**Kick-off: loading arm for machining cells**

A builder of machining cells wants 400 six-axis arms a year, each on a pedestal and with a gripper, to load lathes with small castings. Its fitters work alone at customers' plants, so any motor must come off in the cell without taking the arm apart.

**Work**
- Reach 2.05 m from the base's turning axis to the wrist centre.
- Carry 45 kg at the tool flange, gripper included, because heavier tools will follow. The load's centre lies up to 200 mm in front of the flange and 100 mm off its axis.
- Speeds: 175 deg/s on axes 1 to 3, 250 on 4 and 5, 360 on 6.
- The arm turns 180 degrees either way on its foot. The flange makes at least one full turn either way.
- Castings weigh up to 3 kg and are 70 to 100 mm wide. The finished part comes out and the raw one goes in during one visit. The part being loaded must reach 100 mm beyond the other. A gripped part stays held if the air fails.
- Parts land within 0.5 mm of the taught place, approached from the same side.

**Surroundings**
- Coolant and chips, up to 45 °C. The arm is IP67; gripper and air controls need only be splash-proof.

**Fixed interfaces**
- The arm's foot sits 800 mm above the floor. The pedestal stands within a 1 m circle.
- Tool flange: ISO 9409-1-100 face, but with six M10, as on the buyer's tools.
- The buyer's cabinet supplies 400 V servo drives, reads resolver data and gives 24 V. Air is at 6 bar.
- The cell's crane lifts 500 kg. The bare arm, without pedestal and tooling, must stay below that.

**Money and shop**
- Works cost: 17,000 euros without the cabinet. Tooling: 200,000 euros in all.
- We are machine builders. We machine castings and cut gears, but cannot grind tooth flanks.

The designer's answer:

**45 kg at full stretch**

The load's centre can lie 335 mm from axis 5 if the flange is 135 mm out. With the 100 mm offset the lever is 350 mm, so axes 4 and 5 must hold 45 x 9.81 x 0.35 = 155 N m, and axis 6 must hold 44 N m.

I set axis 2 175 mm ahead of axis 1, make the lower arm 900 mm long, and put the forearm 175 mm above axis 3 and 960 mm long. The reach is 175 + 900 + √(960² + 175²) = 2,051 mm. At full stretch the load puts 45 x 9.81 x 2.21 = 980 N m on axis 2. I estimate 1,800 N m more for the arm itself, so about 2,800 in all. Axis 3 sees about 950.

A parallel rod could leave motor 3 and its reducer down at the shoulder. Together they weigh about 18 kg, so at the elbow they cost only 18 x 9.81 x 0.9 = 160 N m. A rod would add bearings and limit how far the arm folds back, so I build a plain serial arm.

Each main axis gets a bought hollow cycloidal reducer with its own main bearings. An ordinary planetary reducer would need a separate slewing bearing, and its solid shaft would leave no way for the cables. Axes 1 and 2 use the same type of reducer (69:1, 3,700 N m, bearings for 7,000 N m) and of 30 N m motor, which saves on purchasing and spares. The static tilting moment on axis 1 is about 3,200 N m.

- Axis 2: the gears add 36:17, so the motor gives 30 x 146 = 4,380 N m before losses. I rate the axis at 3,600. At 175 deg/s the motor turns at 4,260 rpm of its 4,500. Its 36 N m brake holds 5,260 N m.
- Axis 3: 11 N m x 144.5 = 1,590 N m, rated 1,350.
- Axis 1 carries no weight, only inertia. With the rotor I estimate 640 kg m² at full stretch, so 3,600 N m reaches full speed in a little over half a second.

**Cables up the middle, and a full turn**

The harness should rise through axis 1, so the motor stands 185 mm behind it. Two gears alone would have to span that distance. At this ratio the pinion would be 118 mm across, with teeth at 27 m/s. An idler of 61 teeth between a pinion of 21 and a wheel of 45 brings that down to 9.5 m/s. Steel pipes of 38 mm bore lead the harness through the oil of all three main axes; the bundle is 22 mm thick in the base and 17 mm in the arm.

A fixed stop would cost its own width and the lug's, about 8 degrees each way. So the stop pin stands in an elastic bush and leans 12.5 degrees before it wedges. At the lug's lower edge this moves it 33 mm, where pin and lug need 31. The arm therefore turns 180 degrees both ways.

**Castings and the tooling money**

There are twelve castings, so 200,000 euros leaves some 16,700 for each. That has to pay for patterns and core boxes, and rules out pressure dies, and the oil rooms need sand cores anyway. Walls are 5 mm on covers and about 8 mm on arm and forearm, and most joint faces carry 3 mm to machine off.

Base, frame, lower arm, forearm and wrist are ductile iron. For the same section it is 2.3 times as stiff as cast aluminium, which keeps the forearm's tube slim, at about 125 mm. In the lower arm, 7,000 N m puts only about 25 MPa on a plain box of 213 x 117 x 8 mm, so stiffness and casting set its walls. Elbow housing, nose and motor cover are aluminium A356, because their weight hangs on axis 2.

The forearm's bearing cups sit in that aluminium. At 65 °C a 165 mm seat opens 165 x 11e-6 x 45 = 0.08 mm more than the steel, so I bore it 0.1 mm tight and warm the nose to fit the cups.

The pedestal is a 480 x 10 mm tube between plasma-cut plates, with six ribs. Its floor plate is 900 mm across.

**Three drives through one forearm**

Motors in the wrist would need cables across axis 4 and would fatten the end that enters the machine. I put all three at the elbow, as three equal 4.5 N m motors. One turns the forearm. The other two drive a tube and a shaft inside it, then equal spur gears and bought hypoid sets of 12:1 and 10:1. A mitre pair turns the flange. Through that pair axis 6 also pushes back on the drive of axis 5, which then needs up to 45 x 9.81 x (0.335 + 0.1) = 192 N m. Rated torques are 190, 220 and 80 N m against the 155, 192 and 44 needed.

All our own gears are spur gears of module 1 or 2, case-hardened, with seats ground here. Only their flanks go out for grinding.

Play matters most on axis 4. With the tool tilted to 80 degrees and a slide out, its pads lie about 620 mm off that axis, and 0.2 mm of play at the wheel's 112 mm radius would become 1.1 mm. So I split the wheel. An eccentric turns one half against the far flanks of the pinion, and eight screws lock it.

**Two parts, one visit**

Two air slides stand back to back on a bolted aluminium frame, each with a parallel gripper. The stroke is 120 mm, and the pads open from 61 to 111 mm. Two grippers on a turning head would have to swing inside the machine. At 5 bar each jaw presses with at most 245 N. With friction of 0.15 on two faces that holds up to 73 N, against 29 N for a 3 kg casting. Even with the slide in, a full swing carries the casting 2.56 m out and adds 3 x 3.05² x 2.56 = 71 N, 77 N in all. Friction alone could let it fly, so before release the pads must be shaped to hold each casting. A check valve on each gripper traps the air.

The valves ride in a sheet-metal box on the elbow, fed by one hose and one cable through the arm. Eight hoses and a signal cable run on in a sleeve with a slack loop. A bought swivel round the flange takes them over axis 6, so nothing winds up there.

**Building and servicing it**

The frame takes the idler and both large reducers, then the base is screwed on. Motors 1 and 2 follow, then the lower arm. The upper arm is built on the bench. The play of axis 4 is taken up through the openings of motors 5 and 6 before those motors go in. The harness, covers, oil and gripper come last.

Each motor comes off with four screws. Motors 3 to 6 lie under one cover held by six. Motors 2, 3 and 4 sit below their oil levels, so those rooms are drained first.

The brake leaves with its motor, so the arm could fall on the fitter. Props would have to suit every pose in which a motor can fail. Instead a 1,000 kg round sling comes with the arm, and the cell's crane takes the weight before he loosens a screw. For motors 2 and 3 the sling is choked round the forearm's tube, under the hoses and 500 mm out from the elbow. For motor 2 he first turns axis 3 until the forearm points out to the side to which the lower arm leans. For motor 3 he turns axis 2 instead. Either way the forearm must lie about level, or the sling slides along the tube. At full stretch the crane then carries 2,800 / 1.4 = 2,000 N for motor 2 and 950 / 0.5 = 1,900 N for motor 3. That is 204 kg at most, and even twice that is within its 500. For motors 4 to 6 the sling carries the tool. Axis 1 carries no weight.

**Check against the brief**

- Reach: met, 2,051 mm.
- 45 kg at the stated centre: met on rated torque, with my estimated masses for axes 2 and 3.
- Speeds: met for each axis alone; the fastest motor, that of axis 1, turns at 175 / 6 x 69 x 45 / 21 = 4,310 rpm of its 4,500. Missed when axes 5 and 6 run together in the adding sense: motor 6 would need 7,000 rpm, so axis 6 drops to about 140 deg/s, or 115 if axis 4 adds its share. Before release motor 6 needs a gear pair of about 4:1, not 6.9:1, and a wider opening for the larger pinion. With 28 teeth on 114, at the same centres, the motor turns at (610 / 6 x 10 + 250 / 6) x 114 / 28 = 4,310 rpm of its 4,500 with all three axes running. The pair stays in mesh as the forearm turns, since both its shafts run in the elbow housing, but motor 6 has to be driven along with axis 4, as this sum allows. The model does not do that yet: it carries the wheel round with the forearm and leaves the motor standing, so the new teeth would run into each other there.
- Turning 180 degrees either way: met at nominal sizes, with 2 mm to spare at the lug. The pin's socket stays as cast, so this is to be checked on the first castings. A blow at full drive torque puts about 450 MPa on the stop pin, which then bends and is replaced.
- Flange turn: met, 400 degrees either way.
- Castings, 100 mm lead and held grip: met at rest, with 61 to 111 mm, 120 mm and the check valves. Grip is missed in a full swing, with 73 N against 77. The friction is assumed, so grip is to be tested, at full speed too.
- 0.5 mm placing: to be tested. Approached from the other side, the gears of axis 1 alone allow 0.26 mm at the wrist (0.4 / 45 / 69 x 2,050).
- IP67 and 45 °C: to be tested. Box and gripper are only splash-proof, as allowed.
- Foot height, floor circle, flange and supplies: met, with 800 mm and 900 mm, six M10 on a 100 mm circle round a 63 mm centring, 400 V motors with resolvers and 24 V brakes, and a regulator for the 6 bar air.
- Crane: about 425 kg estimated, to be weighed.
- Motor change in the cell: met, for a fitter alone too, once the arm hangs in its sling. By my estimated masses that puts at most 204 kg on the 500 kg crane.
- Cost and tooling: not costed, so neither the 17,000 nor the 200,000 euros is shown yet. Sand castings, shared motors and reducers, and plain spur gears serve them, but quotes for patterns, castings and bought parts have to be added up with our own hours before release.

The model does not have the shaped pads yet, nor the 4:1 pair and the wider opening at motor 6. The form of the pads has to be worked out from the buyer's drawings of the castings, so that an edge of the pad, and not friction, takes the 77 N.

Two limits remain. This gripper stops axis 5 at 80 degrees either way. The hose sleeve bends tightly near the ends of axis 4, so it is a wear part. Its tightest bend has still to be compared with the smallest radius the hoses allow; if it is too tight, the sleeve needs a longer loop or axis 4 a shorter range than 400 degrees either way.

design.py (build123d, millimetres) builds the pieces and their assembly, and ends with product, the parts list, where each made piece names the folder of its shop programs. Part 1 of 6:

FILE: design.py
"""Six-axis industrial arm, 2.05 m and 45 kg, on a pedestal, with a valve box and a twin air gripper."""

import math
from collections import defaultdict
from functools import cache
from typing import NamedTuple

from build123d import *


X, Y, Z = Vector(1, 0, 0), Vector(0, 1, 0), Vector(0, 0, 1)  # in each link: forward, left, up
CUT = Mode.SUBTRACT
STOCK = 3  # machining stock on castings
DRAFT = 1  # on the long walls of a casting
LEAD_IN = 0.5  # chamfer on seats and shaft ends
SHRINK = {12: 0.02, 17: 0.03, 19: 0.025, 24: 0.03, 26: 0.05, 30: 0.05, 42: 0.08, 47: 0.04, 54: 0.085}  # interference, by diameter
SNUG = 0.012  # interference of a bearing ring or a keyed gear, which a puller takes off
SHIM = 0.5  # a stack of shim rings, chosen at assembly to set preload or backlash
PILOT_PLAY = 0.04  # taken off a spigot
PITCH = {2: 0.4, 3: 0.5, 4: 0.7, 5: 0.8, 6: 1, 8: 1.25, 10: 1.5, 12: 1.75, 16: 2, 20: 1.5}
CLEARANCE = {3: 3.4, 4: 4.5, 5: 5.5, 6: 6.6, 8: 9, 10: 11, 12: 13.5, 16: 17.5}
CAP_HEAD = {3: (5.5, 2.5), 4: (7, 3), 5: (8.5, 4), 6: (10, 5), 8: (13, 6), 10: (16, 8), 12: (18, 10), 16: (24, 14)}  # head, key
BUTTON_HEAD = {4: (7.6, 2.5), 5: (9.5, 3), 6: (10.5, 4), 8: (14, 5)}
WASHER = {8: (8.4, 16, 1.6), 12: (13, 24, 2.5), 16: (17, 30, 3)}
DRILL_POINT = 140


# ---------------------------------------------------------------- kinds of size

def polar(radius, angle):
    return radius * math.cos(math.radians(angle)), radius * math.sin(math.radians(angle))


def point(axis, level, u=0, v=0):
    """The point at a level along X, Y or Z; u and v are the other two coordinates."""
    return Vector(level, u, v) if abs(axis.X) > 0.5 else Vector(u, level, v) if abs(axis.Y) > 0.5 else Vector(u, v, level)


def points(axis, level, spots):
    return [point(axis, level, *s) for s in spots]


def ring(circle, count, start=0, centre=(0, 0)):
    return [(centre[0] + u, centre[1] + v) for u, v in (polar(circle / 2, start + 360 * k / count) for k in range(count))]


def grid(us, vs):
    return [(u, v) for u in us for v in vs]


def rect(u0, u1, v0, v1, radius=0):
    return [(u0, v0, radius), (u1, v0, radius), (u1, v1, radius), (u0, v1, radius)]


def shrunk(shaft):
    """The bore that is pressed on that shaft."""
    return shaft - SHRINK[shaft]


def at(origin, up=Z, toward=None, turn=0):
    """A place whose z points up and whose x points toward."""
    return Plane(origin, toward or (Y if abs(up.X) > 0.5 else X), up).location * Rot(0, 0, turn)


def carried(place, spot):
    return (place * Pos(spot)).position


def aimed(place, way):
    return carried(place, way) - place.position


class Holes(NamedTuple):
    """Drilled holes; with a thread depth, d is the thread's size."""
    mouths: list
    up: Vector
    d: float
    depth: float
    thread: float = 0
    reamed: bool = False


class Seat(NamedTuple):
    """A round milled face, recess or bore, cleared from 'over' above its mouth; an island stays standing."""
    mouths: list
    up: Vector
    d: float
    depth: float = 0
    over: float = 0
    fit: bool = False
    island: float = 0
    size: object = "H7"


class Flat(NamedTuple):
    """A milled face or pocket of any outline, cleared from 'over' above its level."""
    corners: list
    up: Vector
    level: float
    over: float = STOCK + 1


class Land(NamedTuple):
    """The face for a seal: the track of an end mill along a path, cleared from 'over' above its level."""
    path: list
    up: Vector
    level: float
    d: float = 20
    over: float = 2 * STOCK + 1


class Screws(NamedTuple):
    """A pattern of screws: where they bear, and how much they pass before their thread."""
    d: int
    length: int
    seats: list
    up: Vector
    grip: float
    washers: bool = False
    button: bool = False
    locked: bool = True

    def moved(self, place):
        return self._replace(seats=[carried(place, s) for s in self.seats], up=aimed(place, self.up))

    def clear(self):
        return Holes(self.seats, self.up, CLEARANCE[self.d], self.grip + 1)

    def clear_from_behind(self):
        return self.clear()._replace(mouths=[s - self.up * self.grip for s in self.seats], up=-self.up)

    def sunk(self, over, d=0):
        return Seat(self.seats, self.up, d or CAP_HEAD[self.d][0] + 2, over=over)

    def tapped(self, thread=0):
        thread = thread or math.ceil(self.length - self.grip + 1.5 * PITCH[self.d])
        return tapped([s - self.up * self.grip for s in self.seats], self.up, self.d, thread)


def tapped(mouths, up, d, thread):
    return Holes(mouths, up, d, thread + 2 * PITCH[d], thread)


def tap_drill(d):
    return {8: 6.8, 12: 10.3}.get(d, d - PITCH[d])


class Turned(NamedTuple):
    """Steps (diameter, length) from z = 0 up, outside and inside; a third number ends a cone."""
    outside: tuple
    inside: tuple = ()

    @property
    def length(self):
        return sum(step[1] for step in self.outside)


class Gear(NamedTuple):
    """A spur gear: teeth from z = 0 to its width, with steps (diameter, length) below and above them."""
    module: float
    teeth: int
    width: float
    inside: tuple
    below: tuple = ()
    above: tuple = ()
    thinning: float = 0.05  # of each tooth, in modules

    @property
    def radius(self):
        return self.module * self.teeth / 2

    @property
    def start(self):
        return -sum(step[1] for step in self.below)

    @property
    def backlash(self):
        return self.thinning * self.module

    @property
    def blank(self):
        return Turned((*self.below, (self.module * (self.teeth + 2), self.width), *self.above), self.inside)


class Motor(NamedTuple):
    square: float
    length: float
    flange: float
    pilot: float
    circle: float
    screw: int
    screw_length: int
    shaft: float
    shaft_length: float
    rotor: float
    stack: float
    socket: tuple = ()  # the bore in its shaft for a plug-in pinion: diameter, depth

    @property
    def screws(self):
        return Screws(self.screw, self.screw_length, points(Z, -self.flange, ring(self.circle, 4, 45)), -Z, self.flange)


class Reducer(NamedTuple):
    """A hollow cycloidal reducer: z = 0 is the seat of its case flange, and the input lies above."""
    ratio: int
    body: float
    flange_d: float
    flange: float
    top: float
    bottom: float
    carrier: float
    face: float
    case_circle: float
    case_screw: tuple
    carrier_circle: float
    carrier_screw: tuple
    carrier_count: int
    wall: float

    @property
    def case_screws(self):
        return Screws(*self.case_screw, points(Z, -self.flange, ring(self.case_circle, 12, 15)), -Z, self.flange)

    @property
    def carrier_screws(self):
        return Screws(*self.carrier_screw, points(Z, self.face - self.wall, ring(self.carrier_circle, self.carrier_count)), -Z, self.wall, washers=True)


# ---------------------------------------------------------------- axes and pose

PEDESTAL_HEIGHT = 800
SHOULDER = (175, 545)  # axis 2: ahead of axis 1, above the foot
LOWER_ARM = 900
ELBOW_OFFSET = 175
FOREARM = 960
WRIST = 135
POSE = {1: 0, 2: 27, 3: 9.5, 4: 0, 5: 53.5, 6: 0}
RANGE = {1: (-180, 180), 2: (-90, 150), 3: (-180, 75), 4: (-400, 400), 5: (-125, 120), 6: (-400, 400)}  # this gripper clears the wrist to 80 on axis 5
OVERTRAVEL = 2  # degrees from the end of a range to its damper

ON_BASE = Pos(0, 0, PEDESTAL_HEIGHT) * Rot(0, 0, 180)
ON_LOWER = ON_BASE * Pos(point(Y, 0, *SHOULDER)) * Rot(0, POSE[2], 0)
ON_UPPER = ON_LOWER * Pos(0, 0, LOWER_ARM) * Rot(0, POSE[3], 0) * Pos(0, 0, ELBOW_OFFSET)
ON_WRIST = ON_UPPER * Pos(FOREARM, 0, 0)
ON_TILT = ON_WRIST * Rot(0, POSE[5], 0)
ON_TOOL = ON_TILT * Pos(WRIST, 0, 0) * Rot(0, -90, 0)

# ---------------------------------------------------------------- drives

LARGE_MOTOR = Motor(150, 290, 16, 130, 176, 10, 30, 24, 50, 80, 170)
MEDIUM_MOTOR = Motor(108, 180, 12, 80, 126, 8, 25, 19, 58, 58, 105)
SMALL_MOTOR = Motor(84, 170, 10, 50, 98, 6, 20, 19, 30, 42, 95, (12, 28))
MOTOR_PILOT = 7  # length of a motor's spigot, with its O-ring
MOTOR_LID = 57
ROUND_SOCKETS = [Vector(LARGE_MOTOR.square / 2 + 14, y, -140) for y in (0, -36)]  # M23 mouths: power, resolver
PLUG_BLOCK = (24, 40, 22)  # on the rear of the smaller motors
LARGE_REDUCER = Reducer(69, 260, 300, 22, 28, -48, 210, -66, 280, (10, 35), 150, (12, 50), 18, 28)
SMALL_REDUCER = Reducer(39, 176, 210, 16, 20, -34, 146, -50, 193, (8, 30), 118, (8, 40), 19, 22)
SUN_D, SUN_BORE = 54, 44
WHEEL_GAP = 2  # from a reducer to the wheel on its input
PIPE_D, PIPE_BORE = 42, 38
PIPE_SEAT = (25, 36)  # above a reducer's top: mouth and floor
PIPE_FACE = 68  # the spot face round that mouth
PIPE_SEAL = (PIPE_D, 55, 7)
O_RING = 2.5

PINION_1 = Gear(2, 21, 22, ((shrunk(LARGE_MOTOR.shaft), 51),), below=((36, 29),))
IDLER = Gear(2, 61, 20, ((40 - SNUG, 20), (35, 2.5)), above=((52, 2.5),))  # it spans from motor 1 to the centre, so that the teeth run at 9.5 m/s
WHEEL_1 = Gear(2, 45, 20, ((shrunk(SUN_D), 20),))
PINION_2 = Gear(2, 17, 22, ((shrunk(LARGE_MOTOR.shaft), 44), (10, 42)), below=((40, 48), (28, 16)))
NEEDLE_BEARING, NEEDLE_FLOOR = (40.04, 47, 12), 57  # HK 4012 on the sleeve of that pinion; its far end from the motor's flange
WHEEL_2 = Gear(2, 36, 20, ((shrunk(SUN_D), 20),))
PINION_3 = Gear(2, 17, 22, ((shrunk(MEDIUM_MOTOR.shaft), 42),), below=((28, 20),))
WHEEL_3 = Gear(2, 63, 20, ((shrunk(SUN_D), 20),))
PINION_SHANK = (SMALL_MOTOR.socket[0] + SHRINK[SMALL_MOTOR.socket[0]], 26)  # pressed into the motor's shaft as far as its shoulder, then pinned
CROSS_PIN, CROSS_PIN_AT = (3, 18), 17  # diameter, length; from that shoulder
MOTOR_PINION = Gear(1, 18, 14, (), below=(PINION_SHANK, (15, 4)))
TILT_PINION = Gear(1, 18, 14, (), below=(PINION_SHANK, (15, 18)))
INPUT_WHEEL = Gear(1, 124, 12, ((shrunk(17), 27),), below=((23, 15),))
TILT_WHEEL = Gear(1, 124, 12, ((shrunk(30), 41),), above=((38, 29),))
COUNTERSHAFT = Gear(2, 17, 37, (), below=((17, 37), (23, 33)), above=((23, 5), (17, 10)))
RING_PILOT = 120
WHEEL_4 = Gear(2, 112, 16.5, ((55 - SNUG, 13), (47, 29)), below=((RING_PILOT - 0.02, 8.5),), above=((134, 11), (80 - PILOT_PLAY, 6)))
BACKLASH_RING = Gear(2, 112, 16.5, ((RING_PILOT, 16.5),))  # the other half of that wheel: an eccentric turns it against the far flanks of the countershaft, then it is screwed tight
RING_TWIST = 0.04  # degrees, each half
ECCENTRIC_CAM, ECCENTRIC_JOURNAL, ECCENTRIC_THROW = (12, 7), (10, 15), 0.5  # the cam lies in a slot of the wheel, the journal in the ring
ECCENTRIC_STUD, ECCENTRIC_THREAD, ECCENTRIC_WASHER = (6, 16), 14, (6.4, 17, 3)  # a nut locks it to the ring
ECCENTRIC_FLATS = (4, 5)  # for a socket key: across, long
WRIST_GEAR = Gear(2, 26, 15, ((17 - SNUG, 30),), above=((28, 15),))
GEAR_KEY, KEYWAY_FLOOR, KEYWAY_ROOF = (25, 5, 5), 5.5, 10.8  # DIN 6885 A
WRIST_SUN = Gear(2, 26, 15, ((shrunk(30), 22),), below=((38, 7),))
IDLER_PIN = Turned(((22, 3), (17.01, 42)))

BEARINGS = {"6003": (17, 35, 10), "6006": (30, 55, 13), "3203": (17, 40, 17.5), "CRBH6013": (60, 90, 13), "32004": (20, 42, 15), "32904": (20, 37, 12),
            "32906": (30, 47, 12), "32908": (40, 62, 15), "32008": (40, 68, 19), "32924": (120, 165, 29)}
WAVE_SPRING, WAVE_FREE, WAVE_STRIP = (29, 34.5, 3), 5, 0.4  # behind the floating ring of a shaft: bore, outside, fitted height
SHIMS = {"Nose shim": (120, 150), "Hub shim": (60, 75), "Cap shim": (55, 68), "Cover shim": (40, 50), "Mitre shim": (26, 37), "Spindle shim": (20, 28)}  # DIN 988

# ---------------------------------------------------------------- pedestal

PEDESTAL_TOP = (750, 300, 40)  # across, hole, thick
FLOOR_PLATE = (900, 400, 30)
ANCHOR_HOLES = Holes(points(Z, FLOOR_PLATE[2], ring(820, 6)), Z, 22, FLOOR_PLATE[2] + 1)
COLUMN_D, COLUMN_WALL = 480, 10
COLUMN_LENGTH = PEDESTAL_HEIGHT - PEDESTAL_TOP[2] - FLOOR_PLATE[2]
RIB_THICKNESS, RIB_COUNT = 30, 6
RIB_OUTLINE = [(0, 0), (171, 0), (110, COLUMN_LENGTH), (0, COLUMN_LENGTH)]

# ---------------------------------------------------------------- base

REDUCER_1 = at((0, 0, 319))
BASE_PARTING, BASE_TOP, BASE_FLOOR = 35, 262, 11
BASE_SKIN = [(0, 8), (250, 8), (255, BASE_PARTING), (253, 127), (231, 152), (177, 155, 44), (166.5, 204), (165, BASE_TOP + STOCK), (103, BASE_TOP + STOCK), (101, 256), (0, 256)]
BASE_ROOM = [(0, -5), (205, -5), (205, 24), (242, 28), (246, 32), (244.5, 123), (226, 143.5, 6), (170, 147, 52), (157.5, 203), (157, 244, 6), (104, 242, 6), (94, 222), (27, 222), (27, 270), (0, 270)]
FLARE_RIB, FLARE_RIB_WIDTH = [(150, 150), (229, 150), (221, 169, 3), (177, 173, 24), (162, 210), (150, 210)], 34  # each sweeps up into the neck
FLARE_ANGLES = [side * (27 + 18 * k) for k in range(7) for side in (-1, 1)]
FOOT_ANGLES = (0, 120, 240)
FOOT_OUTLINE = [(215, -70), (326, -68, 8), (344, -44, 8), (344, 44, 8), (326, 68, 8), (215, 70)]
FOOT_HEIGHT = 42
FOOT_RIB, FOOT_RIB_AT = [(205, 38), (302, 38), (251, 128), (226, 156), (205, 156)], (52, 66)  # a pair on each foot; inner and outer face
STOP_TOWER = [(38, 294, 58), (172, 252, 55), (186, 249.5, 45), (211, 249, 44)]  # between the front ribs: level, front, half width
FOOT_POCKET = 214  # the skirt is set back to there between the ribs of a rear foot
FOOT_SCREWS = Screws(16, 60, [carried(Rot(0, 0, a), (312, y, 37)) for a in FOOT_ANGLES for y in (-30, 30)], Z, 37, washers=True)
SLEEVE_SPOTS = [Vector(s.X, s.Y, 0) for s in (FOOT_SCREWS.seats[2], FOOT_SCREWS.seats[5])]
SLEEVE_D, SLEEVE_SUNK = 35, 4
GUIDE_SLEEVE = Turned(((SLEEVE_D - PILOT_PLAY, 16),), ((18, 16),))
BOX_REAR, BOX_HALF, BOX_TOP = -368, 190, 223  # the connector housing
ZERO_HOLES, ZERO_PIN = (Vector(0, 166, 253), Vector(0, 170, 276)), 6  # in neck and tab: a gauge with two pins gives the zero of axis 1
STOP_PIN_AT, STOP_BOSS_TOP = 208, 208
STOP_BUSH = Turned(((68, 38),), ((43, 38),))
STOP_SOCKET = ((66, 66), (62, 24))  # cored: the pin leans in its bush until it wedges between rim and wall
STOP_STEP = Vector(STOP_PIN_AT, 0, STOP_BOSS_TOP - STOP_SOCKET[0][1])
STOP_PIN, STOP_PIN_SUNK, STOP_LEAN = Turned(((44, 204), (44, 2, 40))), 84, 12.5
BOTTOM_PLATE = (466, 3)
BOTTOM_SCREWS = Screws(6, 12, points(Z, BASE_FLOOR - BOTTOM_PLATE[1], ring(440, 6, 30)), -Z, BOTTOM_PLATE[1], button=True)
SHEET, HATCH_SHEET = 2, 3
GASKET, GASKET_GAP = 2, 1.6  # free and squeezed
HATCH_OUTLINE = rect(-364, -272, -172, 112, 6)
HATCH_LEVEL = BOX_TOP - 1.5
HATCH_MOUTH, HATCH_REBATE = rect(-345, -291, -150, 90, 10), rect(-351, -285, -156, 96, 16)  # the hatch lies on metal, its foam gasket in the rebate
HATCH_FOAM, HATCH_GAP = 3, 2  # free and squeezed
HATCH_SCREWS = Screws(5, 8, points(Z, HATCH_LEVEL + HATCH_SHEET, grid((-357, -279), (-162, -30, 102))), Z, HATCH_SHEET, button=True)
BATTERY, CLIP_HEIGHT = (34, 70), 19
BATTERY_AT = Vector(-318, -90, HATCH_LEVEL - CLIP_HEIGHT)
GASKET_OUTLINE = [(-189, 33, 6), (189, 33, 6), (189, 178, 6), (180, 188, 6), (180, 221, 6), (-180, 221, 6), (-180, 188, 6), (-189, 178, 6)]
HOOD_FRONT, HOOD_REAR = BOX_REAR - GASKET_GAP, -462
HOOD_OUTLINE = [(-190, 32, 6), (190, 32, 6), (190, 178), (181, 188), (181, 212), (-181, 212), (-181, 188), (-190, 178)]
HOOD_ROOF = [(-BOX_HALF, 208), (BOX_HALF, 208), (BOX_HALF, 213), (181, 222), (-181, 222), (-BOX_HALF, 213)]
HOOD_ROOM = [(side * y, z, r) for side in (1, -1) for y, z, r in ((156, 39, 5), (156, 62, 8), (183, 62, 5), (183, 172, 5), (156, 180, 8), (156, 210, 5))[::side]]
HOOD_SCREWS = Screws(8, 100, points(X, HOOD_REAR + 6, grid((-170, 170), (48, 194))), -X, BOX_REAR - HOOD_REAR - 6)
HOOD_MOUTH, HOOD_WINDOW = rect(-154, 154, 46, 198, 14), rect(-139, 139, 63, 181, 5)
PANEL_OUTLINE, PANEL_THICKNESS = rect(-159, 159, 47, 197, 6), 4
PANEL_BACK = HOOD_REAR - GASKET_GAP
PANEL_FACE = PANEL_BACK - PANEL_THICKNESS
PANEL_SCREWS = Screws(5, 12, points(X, PANEL_FACE, grid((-146, 0, 146), (55, 189))), -X, PANEL_THICKNESS + GASKET_GAP, button=True)
POWER_SOCKET_AT, POWER_CUTOUT = (114, 122), (35, 86)
POWER_SCREWS = Screws(4, 8, points(X, PANEL_FACE - 4, grid((98, 130), (70.5, 173.5))), -X, 4)  # size 16 B housing: 32 x 103
SIGNAL_SOCKET_AT, USER_SOCKET_AT, AIR_INLET_AT, EARTH_AT = (66, 150), (66, 94), (28, 90), (28, 154)
DRAIN_AT, DRAIN_PORT, DRAIN_NIPPLE = (28, 122), (0, 45), 44  # a hose leads the oil of axis 1 from under its reducer to a plugged union
BASE_EARTH_AT = (70, 54)
BASE_EARTH_SCREW = Screws(5, 10, [point(X, BOX_REAR - 1, *BASE_EARTH_AT)], -X, 1, button=True, locked=False)  # its seat is masked from the paint
BOARD_THICKNESS, STANDOFF = 1.6, 10
BOARD_LEVEL = PANEL_FACE + STANDOFF
MEASURING_BOARD, MEASURING_BOARD_AT = (136, 70), (-66, 102)
BRAKE_BOARD, BRAKE_BOARD_AT = (136, 36), (-66, 159)
BOARD_MARGIN = 4.5  # from a board's edges to its screws
BUTTONS = [-45 + 18 * k for k in range(6)]
BUTTON_ROW = 8
RESOLVER_SOCKETS = dict(enumerate(grid((-38, -12, 14), (-13, -23)), 1))
BRAKE_AMPS = {1: 0.8, 2: 0.8, 3: 0.6, 4: 0.4, 5: 0.4, 6: 0.4}
LINK_NETS = ["LINK24", "GND", "RX+", "RX-", "TX+", "TX-"]

# ---------------------------------------------------------------- frame

MOTOR_1 = at((-185, 0, 412), -Z)
IDLER_SPANS = (IDLER.radius + WHEEL_1.radius, IDLER.radius + PINION_1.radius)
IDLER_AT = polar(IDLER_SPANS[0], math.degrees(math.acos((MOTOR_1.position.X ** 2 + IDLER_SPANS[0] ** 2 - IDLER_SPANS[1] ** 2) / (2 * MOTOR_1.position.X * IDLER_SPANS[0]))))
IDLER_SEAT = point(Z, REDUCER_1.position.Z + LARGE_REDUCER.top + WHEEL_GAP + IDLER.width, *IDLER_AT)
REDUCER_2 = at(point(Y, -90, *SHOULDER), Y)
MOTOR_2 = at(point(Y, 35, *SHOULDER) + point(Y, 0, *polar(PINION_2.radius + WHEEL_2.radius, 55)), -Y, -X)
DECK = 386
TURNTABLE_SKIN = [(0, 264), (160, 264), (160, 280), (165, 283), (165, 366), (147, DECK), (0, DECK)]
TURNTABLE_ROOM = [(0, 260), (153, 260), (153, 316), (127, 316), (127, 350), (152, 350, 4), (152, 364, 4), (140, 377, 4), (50, 377, 4), (44, 369), (0, 369)]
DECK_PIPE_FACE = 2 * (WHEEL_1.radius + WHEEL_1.module + WHEEL_GAP)  # the boss under the deck is faced wider than the wheel that runs below it
BARREL_AT, BARREL_D, BARREL_RIM = (186, 576), 316, 6  # it lies between axis 2 and its motor
BARREL_RECESS, BARREL_FLOOR, DRUM_D = 280, -23, 320  # the drum holds the reducer
BARREL_HOOD, HOOD_BORE = -126, 331  # the barrel runs on to there, over the gap to the lower arm
BRACKET, BRACKET_SIDE = [(112, 326), (146, 326), (263, 355), (319, 490), (300, 550), (112, 550)], 66  # from the turntable to the barrel
BRACKET_FACETS = [((199, 66, 436), (245, 66, 383), (212, 51, 440)), ((212, 51, 440), (297, 14, 496), (255, 51, 391)),
                  ((146, 66, 344), (260, 66, 384), (146, 48, 326)), ((255, 51, 391), (297, 14, 496), (272, 32, 377))]  # three corners of each
FRAME_UNDERSIDE = 332  # over the way of the stop pin
STOP_LUG, STOP_LUG_END = (312, 8.5), 254  # of axis 1, under its motor: lower edge and half its thickness there; its flanks lean as the stop pin does
STOP_PIN_ROOM = 234  # radius within which the underside stays clear of that pin
DAMPER_LUG, DAMPER_LUG_END = (34, 149, 240), -143  # of axis 2: thick, from and to along the damper
BUTTRESS = [(60, FRAME_UNDERSIDE), (215, FRAME_UNDERSIDE), (215, 378), (60, 378)]  # its end is the forward stop
TURNTABLE_BOSSES = [tapped([Vector(*polar(173, angle), z)], Vector(polar(1, angle)), 8, 11) for angle, z in ((-72, 312), (-108, 342))]
EYE_RIB = [(-100, 378), (-100, DECK), (-70, DECK, 25), (-70, 590), (-56, 615), (-48, 736, 34), (150, 712), (150, 378)]  # its heel sweeps into the deck
DECK_RIB, DECK_RIB_SIDES = [(-150, DECK), (-150, 350), (-55, 350, 60), (60, DECK)], (-76, -50)  # under the deck, beside the idler: it carries that heel out to the turntable's wall
LIFTING_EYE = [(-26, 712, 14), (40, 700, 14), (-30, 628, 10)]
OIL_PLUG = 12
FRAME_PLUGS = [tapped([Vector(0, side * y, 357)], Y * side, OIL_PLUG, 16)._replace(depth=y - 145) for side, y in ((1, 196), (-1, 173))]
BARREL_PLUGS = [Holes(points(Y, y, spots), Y, OIL_PLUG, y + 38, 13) for y, spots in ((-18, [(186, 692)]), (22, [(300, 612), (216, 470)]))]  # filler; level and magnet
BARREL_DRAIN = Holes([Vector(206, -46, 370)], -Z, OIL_PLUG, 38, 14)
BASE_BUNDLE, ARM_BUNDLE = 22, 17
SEAL_COLLAR, SEAL_SQUEEZE = (46, 4), 0.8
PIPE_BUSH = Turned(((SEAL_COLLAR[0], 5), (PIPE_BORE - 0.1, 16)), ((43, 4, 35), (35, 17)))  # keeps the harness off the end of a cable pipe
CABLE_GUIDE = Turned(((80, 6), (52, 10)), ((SEAL_COLLAR[0] + 2, SEAL_COLLAR[1] - SEAL_SQUEEZE), (PIPE_BORE, 7 + SEAL_SQUEEZE), (PIPE_BORE, 5, 47)))  # it clamps the cable seal
GUIDE_SCREWS = Screws(5, 12, points(Z, DECK + 6, ring(66, 2, 90)), Z, 6)
MOTOR_PAD_HALF = 80
GUARD_D, GUARD_BEND, GUARD_LEG = 25, 50, 40  # rod, radius of its bow, length of each leg
GUARD_PLACE, GUARD_POST = at((-16, 92, 468), -X, Z), (16, 26)  # the end of its lower leg; the post that it is screwed to
GUARD_SCREW = Screws(10, 35, [-Z * GUARD_POST[0]], -Z, GUARD_POST[0])

# ---------------------------------------------------------------- lower arm

ELBOW = (0, -ELBOW_OFFSET)
MOTOR_3_WAY = point(Y, 0, *polar(1, 168))
REDUCER_3 = at(point(Y, -100, *ELBOW), Y, MOTOR_3_WAY)
CARRIER_2 = at((0, REDUCER_2.position.Y, 0), Y)
CARRIER_3 = at((0, REDUCER_3.position.Y, LOWER_ARM), Y)
ARM_RADII = (120, 93)  # at the shoulder and at the elbow
ARM_INNER, ARM_PARTING, ARM_OUTER, ARM_SLOPE = -150, -200, -284, 2.2
ARM_CHAMFER, ARM_WALL = 28, 8
SHOULDER_DECK, ELBOW_DECK = (-250, 108, -200), (-226, 818, 1100)  # the seat of each cap, and the stretch of the arm that it takes
CAP_WALL = 5
CAP_HUMP = (92, 70, 12)  # over the bend of the harness at the elbow: length, width, height
SHOULDER_CAP_SCREWS = Screws(6, 30, points(Y, SHOULDER_DECK[0] - 21, [(-72, 80), (72, 80), (-62, -82), (62, -82)]), -Y, 21)
ELBOW_CAP_SCREWS = Screws(6, 12, points(Y, ELBOW_DECK[0] - 4, [(-58, 836), (58, 836), (-66, 942), (66, 942)]), -Y, 4)
HAND_HOLE, HAND_HOLE_AT = (38, 39, 6), at((0, ARM_INNER - 1.5, 324), Y)  # across, along, corner
BRACKET_COVER = [(-51, 0, 11), (-28, -23, 12), (28, -23, 12), (51, 0, 11), (28, 23, 12), (-28, 23, 12)]
COVER_SEAT = [(x * 1.02, HAND_HOLE_AT.position.Z + z * 1.03, r) for x, z, r in BRACKET_COVER]
BRACKET_COVER_SCREWS = Screws(5, 10, points(Z, SHEET, grid((-31, 31), (0,))), Z, SHEET, button=True)
SHIELD, SHIELD_HEIGHT = [(-24, 560, 12), (24, 560, 12), (35, 604, 100), (29, 656, 16), (-29, 656, 16), (-35, 604, 100)], 4  # a plain pad for the rating plate
EQUIPMENT_HOLES = [tapped(points(Y, y, grid((-x, x), (z,))), -Y, 8, 16) for x, y, z in ((72, -278, 268), (66, -268, 518))]
EQUIPMENT_BOSS = (24, 27)  # inside the wall, so that those holes stay blind: diameter, depth
ARM_EARTH_AT = carried(CARRIER_2, (48, 0, LARGE_REDUCER.face - LARGE_REDUCER.wall))  # on the hub's machined face, under the shoulder cap
ARM_EARTH_SCREW = Screws(5, 10, [ARM_EARTH_AT - Y], -Y, 1, button=True, locked=False)
SKIRT_GAP = 3  # from a skirt to the housing and to the reducer's flange, all machined
SHOULDER_POCKET, ELBOW_POCKET, ELBOW_NECK = (LARGE_REDUCER.flange_d + 2 * SKIRT_GAP, 37), (214, 27), (184, 39)  # round each reducer: diameter, depth from its seat
ELBOW_SKIRT = 226
ARM_BOSSES = [(-34, -279, 227), (34, -279, 227), (-30, -260, 723), (22, -262, 676)]
BRIDGE_LEVEL, BRIDGE = -231.5, (16, 6)  # a bar on two of those bosses, inside, that holds the harness to the wall: width, thickness
BRIDGE_SPOTS = [(x, z) for x, _, z in ARM_BOSSES[2:]]
BRIDGE_SCREWS = Screws(6, 30, points(Y, BRIDGE_LEVEL - 24, BRIDGE_SPOTS), -Y, 24)
ABUTMENT, ABUTMENT_TOP = ((18, -56), (34, 88)), ARM_INNER + 19  # the wedge between the dampers takes their load: two points of its flank
DAMPER_SEAT = (*ABUTMENT, (92, 88), (92, -60))  # it runs out into the ring milled round the hub, so that the whole pad clears the frame's stops
DAMPER_FACE, DAMPER_AT, DAMPER_HEIGHT = 78, 216, 33  # from the arm's middle; from axis 2
DAMPER_OUTLINE = [(19, -47, 4), (DAMPER_FACE, -68, 4), (DAMPER_FACE, 36, 20), (DAMPER_FACE - 5, 66, 4), (32, 70, 4)]
DAMPER_PLACE, DAMPER_STEP = Pos(0, ARM_INNER + 3, DAMPER_AT), 412  # within that circle round axis 2 a damper passes under the barrel's hood
DAMPER_SCREWS = Screws(6, 20, points(Y, 10, grid((-45, 45), (-36, 56))), Y, 10)
TIE_BRACKET = (36, 37, 18, 16)  # foot, height, tongue, width
TIE_HOLES, TIE_SHEET = (15, 27), 3
BASE_TIE, COVER_TIE = Pos(-200, 0, BASE_FLOOR), at((0, TIE_BRACKET[0] / 2, 0), -Z, -Y)
ARM_TIE_SCREWS = Screws(5, 12, points(Z, -SHEET, grid(TIE_HOLES, (0,))), -Z, SHEET + TIE_SHEET, button=True)

# ---------------------------------------------------------------- elbow housing

MOTOR_FACE, CASE_FLOOR, CASE_FACE, NOSE_BACK, NOSE_TIP = 70, 90, 150, 212, 340
HOUSING_RIGHT, COVER_SEAM, HOUSING_LEFT, BULGE = -128, -90, 130, 228
MOTOR_3 = at(point(Y, -20, *ELBOW) + MOTOR_3_WAY * (PINION_3.radius + WHEEL_3.radius), -Y, -MOTOR_3_WAY)
FIRST_STAGE = MOTOR_PINION.radius + INPUT_WHEEL.radius
COUNTER_AT = polar(COUNTERSHAFT.radius + WHEEL_4.radius, -67)
WRIST_MOTORS = {4: at(point(X, MOTOR_FACE, *COUNTER_AT) + point(X, 0, *polar(FIRST_STAGE, 78)), X, -Y),
                5: at(point(X, MOTOR_FACE, *polar(FIRST_STAGE, 122)), X, -Z),
                6: at(point(X, MOTOR_FACE, *polar(FIRST_STAGE, 42)), X, -Y)}
INPUT_PLANE, TILT_PLANE, COUNTER_PLANE, WHEEL_4_PLANE, COUNTER_SEAT = 105, 119, 150, 152, 192
COVER_OUTLINE = [(MOTOR_FACE, 124), (-148, 124), (-178, 90), (-192, 6), (-193, -66), (-174, -100), (-164, -215), (-100, -284), (22, -299), (64, -280)]
COVER_CHAMFER, BULGE_ROOT = 24, HOUSING_LEFT + 6
BULGE_FACETS = [  # three corners of each
    ((66, BULGE_ROOT, -50), (-132, BULGE_ROOT, -73), (-113, BULGE, -83)), ((-132, BULGE_ROOT, -73), (-162, BULGE_ROOT, -90), (-113, BULGE, -83)),  # top
    ((-162, BULGE_ROOT, -90), (-134, BULGE, -95), (-139, BULGE, -120)), ((-139, BULGE, -120), (-114, BULGE, -172), (-153, 190, -143)),  # rear
    ((-114, BULGE, -172), (18, BULGE, -222), (10, 190, -266)), ((-98, 100, -281), (22, 100, -296), (10, 190, -267)), ((-161, 100, -214), (-98, 100, -281), (-112, 190, -225)),  # below
    ((35, BULGE, -106), (18, BULGE, -222), (86, BULGE_ROOT, -122)), ((67, HOUSING_LEFT, 0), (67, HOUSING_LEFT, -200), (63, BULGE, 0)),  # front
    ((-21, BULGE, -72), (-8, BULGE, -74), (44, BULGE_ROOT, -53)), ((-8, BULGE, -74), (17, BULGE, -84), (62, BULGE_ROOT, -62)), ((17, BULGE, -84), (35, BULGE, -106), (86, BULGE_ROOT, -92))]  # the corner between front and top
BULGE_BLEND = 6  # from its top into the flat wall
COVER_WALL = 5
ELBOW_RECESS = ELBOW_SKIRT + 2 * SKIRT_GAP
CASE_BACK, APRON_FRONT = MOTOR_FACE + 2, MOTOR_FACE + 10  # the apron closes the front of the motor cover
APRON = [(-96, -280), (107, -280, 8), (HOUSING_LEFT, -262, 8), (HOUSING_LEFT, 104, 8), (110, 124, 8), (-96, 124)]
COVER_FOAM, COVER_GAP, COVER_PAD = 4, 2.7, 18  # the cover's seal, free and squeezed between machined faces; the cover lies on a pad round each screw
COVER_RIM, COVER_FRONT = COVER_SEAM + COVER_GAP, CASE_BACK - COVER_GAP
COVER_SCALLOP, SCALLOP_FLOOR = [(10, 64, 13), (56, 64), (56, 92), (10, 92, 13)], 112
COVER_SCREWS = Screws(6, 45, points(Y, HOUSING_RIGHT + 9, [(10, 113), (-141, 113), (-181, -48), (-153, -210)]), -Y, COVER_RIM - HOUSING_RIGHT - 9)
SCALLOP_SCREW = Screws(6, 30, [Vector(56, 119, 78)], -X, COVER_FRONT - 56)
APRON_SCREW = Screws(6, 25, [Vector(APRON_FRONT, 112, -244)], X, APRON_FRONT - COVER_FRONT)
RIM_PADS, FRONT_PADS = [(s.X, s.Z) for s in COVER_SCREWS.seats], [(s.Y, s.Z) for s in SCALLOP_SCREW.seats + APRON_SCREW.seats]
# the lands for that seal, on the side wall and on the apron; where the two meet, they are milled from above and from below
RIM_LAND = Land([(42, 128), (-150, 128), (-182, 92), (-196, 6.5), (-197, -67), (-178, -101), (-168, -216.5), (-102, -288), (22.5, -303), (42, -294.5)], Y, COVER_SEAM)
FRONT_LAND = Land([(-58, 123), (108, 123), (134, 97), (134, -253), (108, -279), (-13, -279)], -X, CASE_BACK)
LAND_CORNERS = [Flat(rect(x, CASE_BACK, COVER_SEAM, y, 3.3), up, level, 32) for up, x, y, level in ((Z, 42, -54, 112), (-Z, 36, -9, -268))]
CASE_OUTLINE = [(-128, 96, 16), (-88, 132, 16), (90, 132, 16), (130, 96, 16), (130, -198, 22), (-30, -198, 20), (-128, -104, 20)]
CASE_ROOM = [(-98, 62, 14), (-48, 104, 14), (50, 104, 14), (101, 58, 14), (101, -72, 10), (121, -92, 14), (121, -146, 20), (84, -188, 30), (4, -188, 30), (-42, -126, 20), (-98, -96, 14)]
NOSE_OUTLINE = [*CASE_OUTLINE[:4], (130, -156, 22), (-74, -156, 20), CASE_OUTLINE[-1]]
NOSE_SCREWS = Screws(10, 35, points(X, CASE_FACE + 16, [(118, 72), (118, -72), (-116, 74), (-117, -65), (68, 120), (-68, 120), (-56, -140), (114, -180)]), X, 16)
NOSE_POCKET = rect(-26, 114, -144, -90, 14)  # round the countershaft
NOSE_DOWELS = points(X, CASE_FACE, [(-92, 98), (-24, -182)])
DOWEL, DOWEL_SLIP, DIAMOND_PRESS = (8, 16), 8.05, 0.02
NOSE_BEARINGS, NOSE_SEAL = (196, 296), (140, 170, 12)
CUP_SEAT, CUP_LIMITS = BEARINGS["32924"][1] - 0.1, (-0.05, 0)  # the nose is warmed to 100 C to take its cups, which then stay tight in the light alloy at 65 C
HOUSING_PLUGS = [tapped([Vector(108, HOUSING_LEFT, -15)], Y, OIL_PLUG, 14)._replace(depth=34), tapped([Vector(120, 78, -198)], -Z, OIL_PLUG, 18)]
ELBOW_PLUG = Holes([Vector(0, -66, -283)], -Z, OIL_PLUG, 38, 14)
ELBOW_FILLER = tapped([Vector(20, -40, -118)], Y, OIL_PLUG, 16)
ELBOW_DAMPER, ELBOW_STUD = (40, 12), (8, 16)
STOP_BLOCK, STOP_BLOCK_END = (CASE_FACE - 1, -24), -212  # its front and top; its end beside the lower arm
ARM_LEAN = math.degrees(math.asin((ARM_RADII[0] - ARM_RADII[1]) / LOWER_ARM))
ELBOW_DAMPER_PLACES = [Pos(point(Y, STOP_BLOCK_END + 22, *ELBOW)) * Rot(0, side * (ARM_LEAN + OVERTRAVEL) - limit, 0) * at((-side * (ARM_RADII[1] + ELBOW_DAMPER[1]), 0, -lever), X * side)
                       for side, limit, lever in zip((1, -1), RANGE[3], (135, 111))]  # each lies flat against the arm's flank at one end of axis 3
HOUSING_TIE = at((47, -17, ELBOW[1]), -X, Y)
HOUSING_TIE_SCREW = Screws(5, 12, [carried(HOUSING_TIE, (x, 0, TIE_SHEET)) for x in TIE_HOLES], -X, TIE_SHEET, button=True)
RISER_AT, RISER_D = (-35, -107), 20  # where hose and signal cable rise to the valve box
RISER_SEAT, RISER_GLAND = point(Z, COVER_OUTLINE[0][1] - 2, *RISER_AT), (20, 24, 25)  # the gland that seals them into the housing: thread, across flats, height
RISER_WAYS = {"cable": (5, 3.5), "hose": (6, -3.5)}  # in its insert: diameter, place
RISER_SLEEVE = Turned(((26, 2), (RISER_D + 0.6, 11.5)), ((15, 13.5),))  # it lines the hole in the box's floor
BREATHER_AT = Vector(140, 24, -246)

# ---------------------------------------------------------------- forearm and wrist

WRIST_JOINT = -212  # from the wrist centre
TUBE_END = FOREARM + WRIST_JOINT
TUBE_TURNED = [(60, NOSE_BEARINGS[0]), (60, 325 + SHIM), (70, 325 + SHIM), (70, NOSE_TIP + 2), (105, NOSE_TIP + 2)]
TUBE_SKIN = [(0, 193), (63, 193), (63, 322 + SHIM), (73, 322 + SHIM), (73, 339), (104, 339), (104, 358), (97, 372), (76, 382, 20), (63, 400, 30), (61, 668, 60), (70, 720), (0, 720)]
TUBE_ROOM = [(0, 185), (37, 185), (37, 228), (52, 244, 10), (54, 400), (53, 700, 20), (20.5, 720), (20.5, 760), (0, 760)]
TILT_BEARING = WHEEL_4_PLANE + BACKLASH_RING.width + WHEEL_4.start
WHEEL_4_SCREWS = Screws(8, 50, points(Z, WHEEL_4.start, ring(100, 8, 22.5)), -Z, NOSE_BEARINGS[0] - TILT_BEARING)
WHEEL_4_PLACE = at((WHEEL_4_PLANE + BACKLASH_RING.width, 0, 0), X, point(X, 0, *COUNTER_AT), 34 * 360 / WHEEL_4.teeth)  # the eccentric then lies in the opening of motor 6, and a screw of the ring in that of motor 5
ECCENTRIC_AT, *RING_SEATS = points(Z, -BACKLASH_RING.width, ring(150, 9))
BACKLASH_SCREWS = Screws(8, 30, RING_SEATS, -Z, BACKLASH_RING.width)
ECCENTRIC_SLOT = Flat(rect(ECCENTRIC_AT.X - 8, ECCENTRIC_AT.X + 8, -ECCENTRIC_CAM[0] / 2, ECCENTRIC_CAM[0] / 2, 4.5), -Z, ECCENTRIC_CAM[1] + 0.2, ECCENTRIC_CAM[1] + 1)
SHAFT_SEAL, ROLL_SEAL = (30, 47, 7), (18, 24, 3)  # they keep the oil of gear case and wrist out of the forearm
TILT_SHAFT = Turned(((30, 64), (31, 542), (30, 45)), ((23, 648), (ROLL_SEAL[1], ROLL_SEAL[2])))
ROLL_SHAFT = Turned(((17, 37), (18, 658), (17, 40)))
FORK_RADIUS, FORK_HALF, FORK_BODY, JOINT_HALF, SLOT_HALF = 95, 85, 66, 73, 25
FORK_FACE, CAP_FACE, GEAR_FLOOR = 72, -97, -155
JOINT_OUTLINE = rect(-FORK_HALF, FORK_HALF, -JOINT_HALF, JOINT_HALF, 24)
FORK_PLAN = [(WRIST_JOINT - STOCK, -FORK_HALF), (-100, -FORK_HALF), (-100, CAP_FACE - STOCK), (100, CAP_FACE - STOCK), (100, FORK_FACE + STOCK), (-107, FORK_FACE + STOCK),
             (-107, FORK_HALF), (WRIST_JOINT - STOCK, FORK_HALF)]  # at the parting of its mould
FORK_RIB = [(-196, 83, -24), (-182, 89, -28), (-56, 91, -38)]  # along the pinion of axis 6, up to the parting: station, reach, lower edge
WRIST_SCREWS = Screws(10, 35, points(X, WRIST_JOINT - 18, grid((-70, 70), (-60, 60))), -X, 18)
WRIST_DOWELS = grid((-73, 73), (34,))
HYPOID_OFFSET = 25
WRIST_PLANES = {5: WRIST_JOINT - WRIST_SUN.start, 6: GEAR_FLOOR - WRIST_GEAR.blank.length}
PINION_AT = {axis: (side * math.sqrt((2 * WRIST_GEAR.radius) ** 2 - HYPOID_OFFSET ** 2), -HYPOID_OFFSET) for axis, side in ((5, 1), (6, -1))}
KEY_TURNS = {axis: (2 * math.degrees(math.atan2(z, y)) + 180 / WRIST_GEAR.teeth) % (360 / WRIST_GEAR.teeth) for axis, (y, z) in PINION_AT.items()}  # both suns then stand in line, and the wrist slides on
HYPOID_TEETH, HYPOID_STARTS = 60, {5: 5, 6: 6}
HYPOID_RIM, HYPOID_CORE, HYPOID_PITCH, HYPOID_TIP = (58, 76), 6.4, 8.8, 10.8  # radii: the ring's teeth; the pinion
HYPOID_END, HYPOID_MEAN, HYPOID_FLANK = 53, 62, 0.12  # from the ring's axis, along the pinion; a thread thins by that share of its pitch in 1 mm
CARTRIDGE = Turned(((65, 6 - SHIM), (48 - PILOT_PLAY, 60 + SHIM)), ((42, 21), (37, 30), (42, 15)))  # a shim under its flange sets the pinion in the ring's teeth
CARTRIDGE_SCREWS = Screws(4, 16, points(Z, 0, ring(57, 6, 30)), -Z, 6)
CARTRIDGE_PLACES = {axis: at(point(X, GEAR_FLOOR - 6, *spot), X) for axis, spot in PINION_AT.items()}
PINION_TAILS = {axis: level + 1 - CARTRIDGE_PLACES[axis].position.X for axis, level in WRIST_PLANES.items()}
GEAR_SPACER = Turned(((28, 20),), ((20.2, 20),))
CONE_SPACER = Turned(((26, 30 - SHIM),), ((20.2, 30 - SHIM),))  # with its shim it sets the preload of a pinion's bearings
TILT_SEAL = (140, 160, 8)
TILT_RIGHT, TILT_HALF, RING_FACE, RING_WEB = -54, 34, 55, 7
RING_BACK = RING_FACE + RING_WEB
TILT_HOUSING = Turned(((104, 20), (TILT_SEAL[0], 68), (104, 21), (72 - PILOT_PLAY, RING_WEB)), ((90, 13), (87, 81), (56, 7), (62, 15)))
SCALLOPS, SCALLOP = grid((-23.5,), (-23.5, 23.5)), (40, 60)  # room for the driven mitre gear: diameter, length
TILT_RING_DOWEL, *TILT_RING_SEATS = points(Z, 0, ring(86, 12))
TILT_RING_SCREWS = Screws(6, 16, TILT_RING_SEATS, -Z, RING_WEB)
TILT_RING_SLOT = Flat(rect(TILT_RING_DOWEL.X - 5, TILT_RING_DOWEL.X + 5, -DOWEL_SLIP / 2, DOWEL_SLIP / 2, 3), Z, 0, RING_WEB)  # the spigot centres the ring, so its dowel lies in a radial slot
ROLL_RING_SCREWS = Screws(6, 12, points(Z, -5.5, ring(86, 8, 22.5)), -Z, 5.5)
RING_PLACES = {5: at(Y * RING_BACK, -Y), 6: at(-Y * RING_BACK, Y)}
ROLL_HUB = Turned(((40, 19), (50, 3), (104, 11), (72 - PILOT_PLAY, 8 - SHIM), (60, 14)), ((shrunk(26), 55 - SHIM),))
ROLL_HUB_AT = CAP_FACE + 2
STAY_PIVOT = 12  # a stub on the bearing cap, on axis 5
BEARING_CAP = Turned(((68 - PILOT_PLAY, 2 - SHIM), (92, 10), (92, 6, 80), (STAY_PIVOT - 0.1, 7)), ((60, 5),))
CAP_PLACE = at(Y * (ROLL_HUB_AT - SHIM), -Y)
CAP_SCREWS = Screws(5, 16, points(Z, 9 - SHIM, ring(79, 4, 45)), Z, 7)
SIDE_COVER_TOP = 85
JOURNAL_END = RING_BACK - BEARINGS["32908"][2]
SIDE_COVER_SCREWS = Screws(6, 16, points(Y, FORK_FACE + 6, [*(polar(87.5, 45 * k + 22.5) for k in range(-3, 3)), (-94, 54), (-96, 0), (-94, -54)]), Y, 6)
WRIST_PLUGS = [Holes([Vector(-165, 0, FORK_BODY - 8)], Z, OIL_PLUG, 20, 16), Holes([Vector(-168, FORK_HALF - 2, 30)], Y, OIL_PLUG, 40, 14)]
CHAMBER_DRAINS = Holes(points(Z, 3 - FORK_RADIUS, grid((0,), (-52, 52))), -Z, OIL_PLUG, 20, 17)  # one under each ring gear
RING_CHAMBER, FORK_THROAT, HUB_FLOOR = (162, -73), (156, -41), (112, -76)  # diameter and far end: the cored room of ring 6, the bored way into it, the floor under its hub
OIL_WINDOWS = [rect(-68, -43, 8, 44, 6), rect(37, 51, 8, 42, 6)]  # from the oil space into each ring's chamber: oil passes below, air above
OIL_HOLES = [Holes([Vector(*polar(TILT_HOUSING.outside[2][0] / 2, angle), 91)], Vector(polar(1, angle)), 5, 12) for angle in range(45, 360, 90)]  # from the chamber of ring 5 to the mitre pair
FLANGE_TAIL, FLANGE_SHOULDER, FLANGE_BEARING = -58, -12, 47
FLANGE_SEAL = (36, 47, 6)
TOOL_FLANGE = Gear(1, 24, 22, ((0, 185), (63, 8)), below=((20, 12),), above=((21.5, 12), (29.5, 59), (30, 12), (36, 39), (36, 29, 125), (125, 8)), thinning=0)
FLANGE_FACE = TOOL_FLANGE.start + TOOL_FLANGE.blank.length
FLANGE_CIRCLE = 100
END_WASHER = Turned(((25, 3),), ((CLEARANCE[6], 3),))
END_SCREW = Screws(6, 16, [Vector(0, 0, -4)], -Z, 4, button=True)  # its washer clamps a ring or gear, clear of the shaft's end
MITRE_MODULE, MITRE_TEETH, MITRE_FACE, MITRE_BACK = 4, 18, 18, -40
MITRE_PLAY = 0.02  # backlash of the lapped pair; a shim behind each gear sets its mounting distance
SEALING_CAP = Turned(((37, 7),), ((33, 5.5),))
HOSE_BRACKET = (96, 32, 8)  # length, width, thickness

HOSE_BRACKET_PLACE = at((-136, FORK_HALF - 2, 26), Y, -Z)
HOSE_BRACKET_SEAT = Flat(rect(-153, -119, -62, 30, 4.5), Y, HOSE_BRACKET_PLACE.position.Y)
HOSE_BRACKET_SCREWS = Screws(6, 16, points(Z, HOSE_BRACKET[2], [(8, 0), (22, 0)]), Z, HOSE_BRACKET[2], button=True)
HOOK_OUTLINE = [(31, 0), (91, 0), (88, 78, 16), (58, 100, 16), (38, 83, 3), (45, 75, 3), (59, 86, 6), (78, 72, 8), (78, 13, 5), (31, 13, 4)]  # it stands on edge on the bracket
HOOK_THICKNESS, HOOK_PLACE = 10, HOSE_BRACKET_PLACE * Pos(0, 6, HOSE_BRACKET[2])
DRESS_PACK, SWITCH_LEAD = 16, 2.6  # eight air hoses and a signal cable in a sleeve
CLIPS = {"Hose clip": DRESS_PACK, "Bundle clip": 5.5, "Lead clip": SWITCH_LEAD}
CLIP_SCREW = Screws(5, 8, [Z * 3], Z, 3, button=True)
WRIST_CLIP = at((HOOK_OUTLINE[-2][0], 0, 28), -X, -Y)

# ---------------------------------------------------------------- valve box

VALVE_BOX, VALVE_BOX_AT, BOX_SHEET = (368, 358, 160), Vector(-20, 49, 166), 1.5
DOOR_LIP, DOOR_SEAL, DOOR_GAP = 14, 3, 2  # the foam is squeezed to the gap
ADAPTER = 10  # thickness of the three adapter plates
ADAPTER_TOP = VALVE_BOX_AT.Z - ADAPTER
RIGHT_BRACKET = [(-140, ADAPTER_TOP), (-140, 121), (-124, 121, 6), (-124, 105, 6), (-140, 105), (-140, -56, 4), (-60, -56, 4), (-60, 66, 28), (132, 66, 4), (132, ADAPTER_TOP)]
BRACKET_WINDOWS = [(-66, 118), (-4, 118), (58, 118)]
LEFT_BRACKET = [(74, ADAPTER_TOP), (74, 58, 3), (138, 58, 3), (138, ADAPTER_TOP)]
ADAPTER_OUTLINE = rect(-150, 146, HOUSING_RIGHT - ADAPTER - 4, HOUSING_LEFT + ADAPTER + 4, 8)
RIGHT_BRACKET_SCREWS = Screws(8, 25, points(Y, HOUSING_RIGHT - ADAPTER, [(-108, 84), (-108, -12), (102, 84)]), -Y, ADAPTER, button=True)
LEFT_BRACKET_SCREWS = Screws(8, 25, points(Y, HOUSING_LEFT + ADAPTER, [(102, 80)]), Y, ADAPTER, button=True)
RIGHT_EDGE_SCREWS = Screws(5, 16, points(Z, ADAPTER_TOP + 4, grid((-122, 27, 112), (HOUSING_RIGHT - ADAPTER / 2,))), Z, 4)
LEFT_EDGE_SCREWS = Screws(5, 16, points(Z, ADAPTER_TOP + 4, grid((88, 124), (HOUSING_LEFT + ADAPTER / 2,))), Z, 4)
BOX_FLOOR = VALVE_BOX_AT.Z + BOX_SHEET
VALVE_BOX_SCREWS = Screws(6, 12, points(Z, BOX_FLOOR, grid((-130, 126), (-104, 116))), Z, BOX_SHEET, button=True)
MANIFOLD_AT, REGULATOR_AT = Vector(-10, 50, BOX_FLOOR), Vector(-120, 10, BOX_FLOOR)
MANIFOLD_SCREWS = Screws(5, 16, points(Z, 6, grid((0,), (-62, 62))), Z, 6 + BOX_SHEET)
PRESSURE_PORT = tapped([Vector(-40, 42, 14)], -X, 10, 10)  # in the manifold's supply gallery
REGULATOR_SCREWS = Screws(5, 16, points(Z, 6, grid((-16, 16), (32,))), Z, 6 + BOX_SHEET)
PORT_D, PORT_PITCH = 80, 76
LEFT_WALL, FRONT_WALL = VALVE_BOX[1] / 2, VALVE_BOX[0] / 2
PORT_PLACES = [at((64, LEFT_WALL, 94), Y), at((FRONT_WALL, -128, 62), X), at((FRONT_WALL, 103, 62), X), at((-84, LEFT_WALL, 94), Y)]  # the last takes the conduit flange
PORT_SCREWS = Screws(4, 6, points(Z, 0, grid(*[(-PORT_PITCH / 2, PORT_PITCH / 2)] * 2)), Z, BOX_SHEET, button=True)
PORT_PLATE = (92, 4)
VENT_PLACE, VENT_D = at((-144, LEFT_WALL, 39), Y), 20
GLAND_PLACES, GLAND_D = [at((FRONT_WALL, y, z), X) for y, z in ((-13, 96), (-53, 116), (27, 116))], 25
SEAL_OUTLINE, SEAL_WINDOW = (rect(inset - FRONT_WALL, FRONT_WALL - inset, inset - LEFT_WALL, LEFT_WALL - inset, 3) for inset in (0, 8))
DOOR_INSIDE = VALVE_BOX[2] + DOOR_GAP
DOOR_TOP = DOOR_INSIDE + BOX_SHEET
HINGE_OUT, HINGE_LEAF = 8, 4  # from the wall to the pin
HINGE_PLACES = [Pos(x, -LEFT_WALL - HINGE_OUT, DOOR_TOP - DOOR_LIP) for x in (-110, 110)]
HINGE_SCREWS = Screws(4, 8, points(Y, HINGE_OUT - HINGE_LEAF, grid((-12, 12), (-22,))), -Y, HINGE_LEAF + BOX_SHEET, button=True)
CLINCH_NUT = Turned(((5.4, 0.9), (7.9, 2)), ((4, 2.9),))
HANDLE_AT, HANDLE, HANDLE_DEPTH = (0, 101), (112, 26), 16
LATCH_AT, LATCH_CAM = -19, 45
KEEPER = (42, 24, 30, 3)  # arm, leg, width, thickness
HANDLE_SCREWS = Screws(4, 6, points(Z, -BOX_SHEET, grid((-49, 49), (0,))), -Z, BOX_SHEET, button=True)

# ---------------------------------------------------------------- gripper, from the tool flange

PLATE = 12
FRAME_HALF, FRAME_WIDTH, SIDE_HEIGHT = 87, 120, 225
SIDE_WINDOWS, SIDE_WINDOW_D = (-55, -125, -195), 56
# A swivel round the tool flange takes air and signals over axis 6, so that nothing winds up; a stay keeps its stator from turning
SWIVEL_ROTOR = Turned(((172, 7), (150, 24), (156, 5)), ((126, 36),))
SWIVEL_STATOR = [(75.05, 7), (86, 7), (86, 33), (83, 36), (78.1, 36), (78.1, 30.9), (75.05, 30.9)]
SWIVEL_REACH, SWIVEL_NECK, SWIVEL_OUTLET = 114, 24, Vector(0, 101, 50)
SWIVEL_SCREWS = Screws(5, 20, points(Z, -PLATE, grid((-52, 52), (-45, 45))), -Z, PLATE)
AIR_PORTS, AIR_PORTS_AT = (-18, -6, 6, 18), 68  # a row under the rotor for each slide, through a slot in the tool plate
SWITCH_SOCKETS, SWITCH_SOCKETS_AT = (9, 23, 37), 69  # M8, beside the tool plate
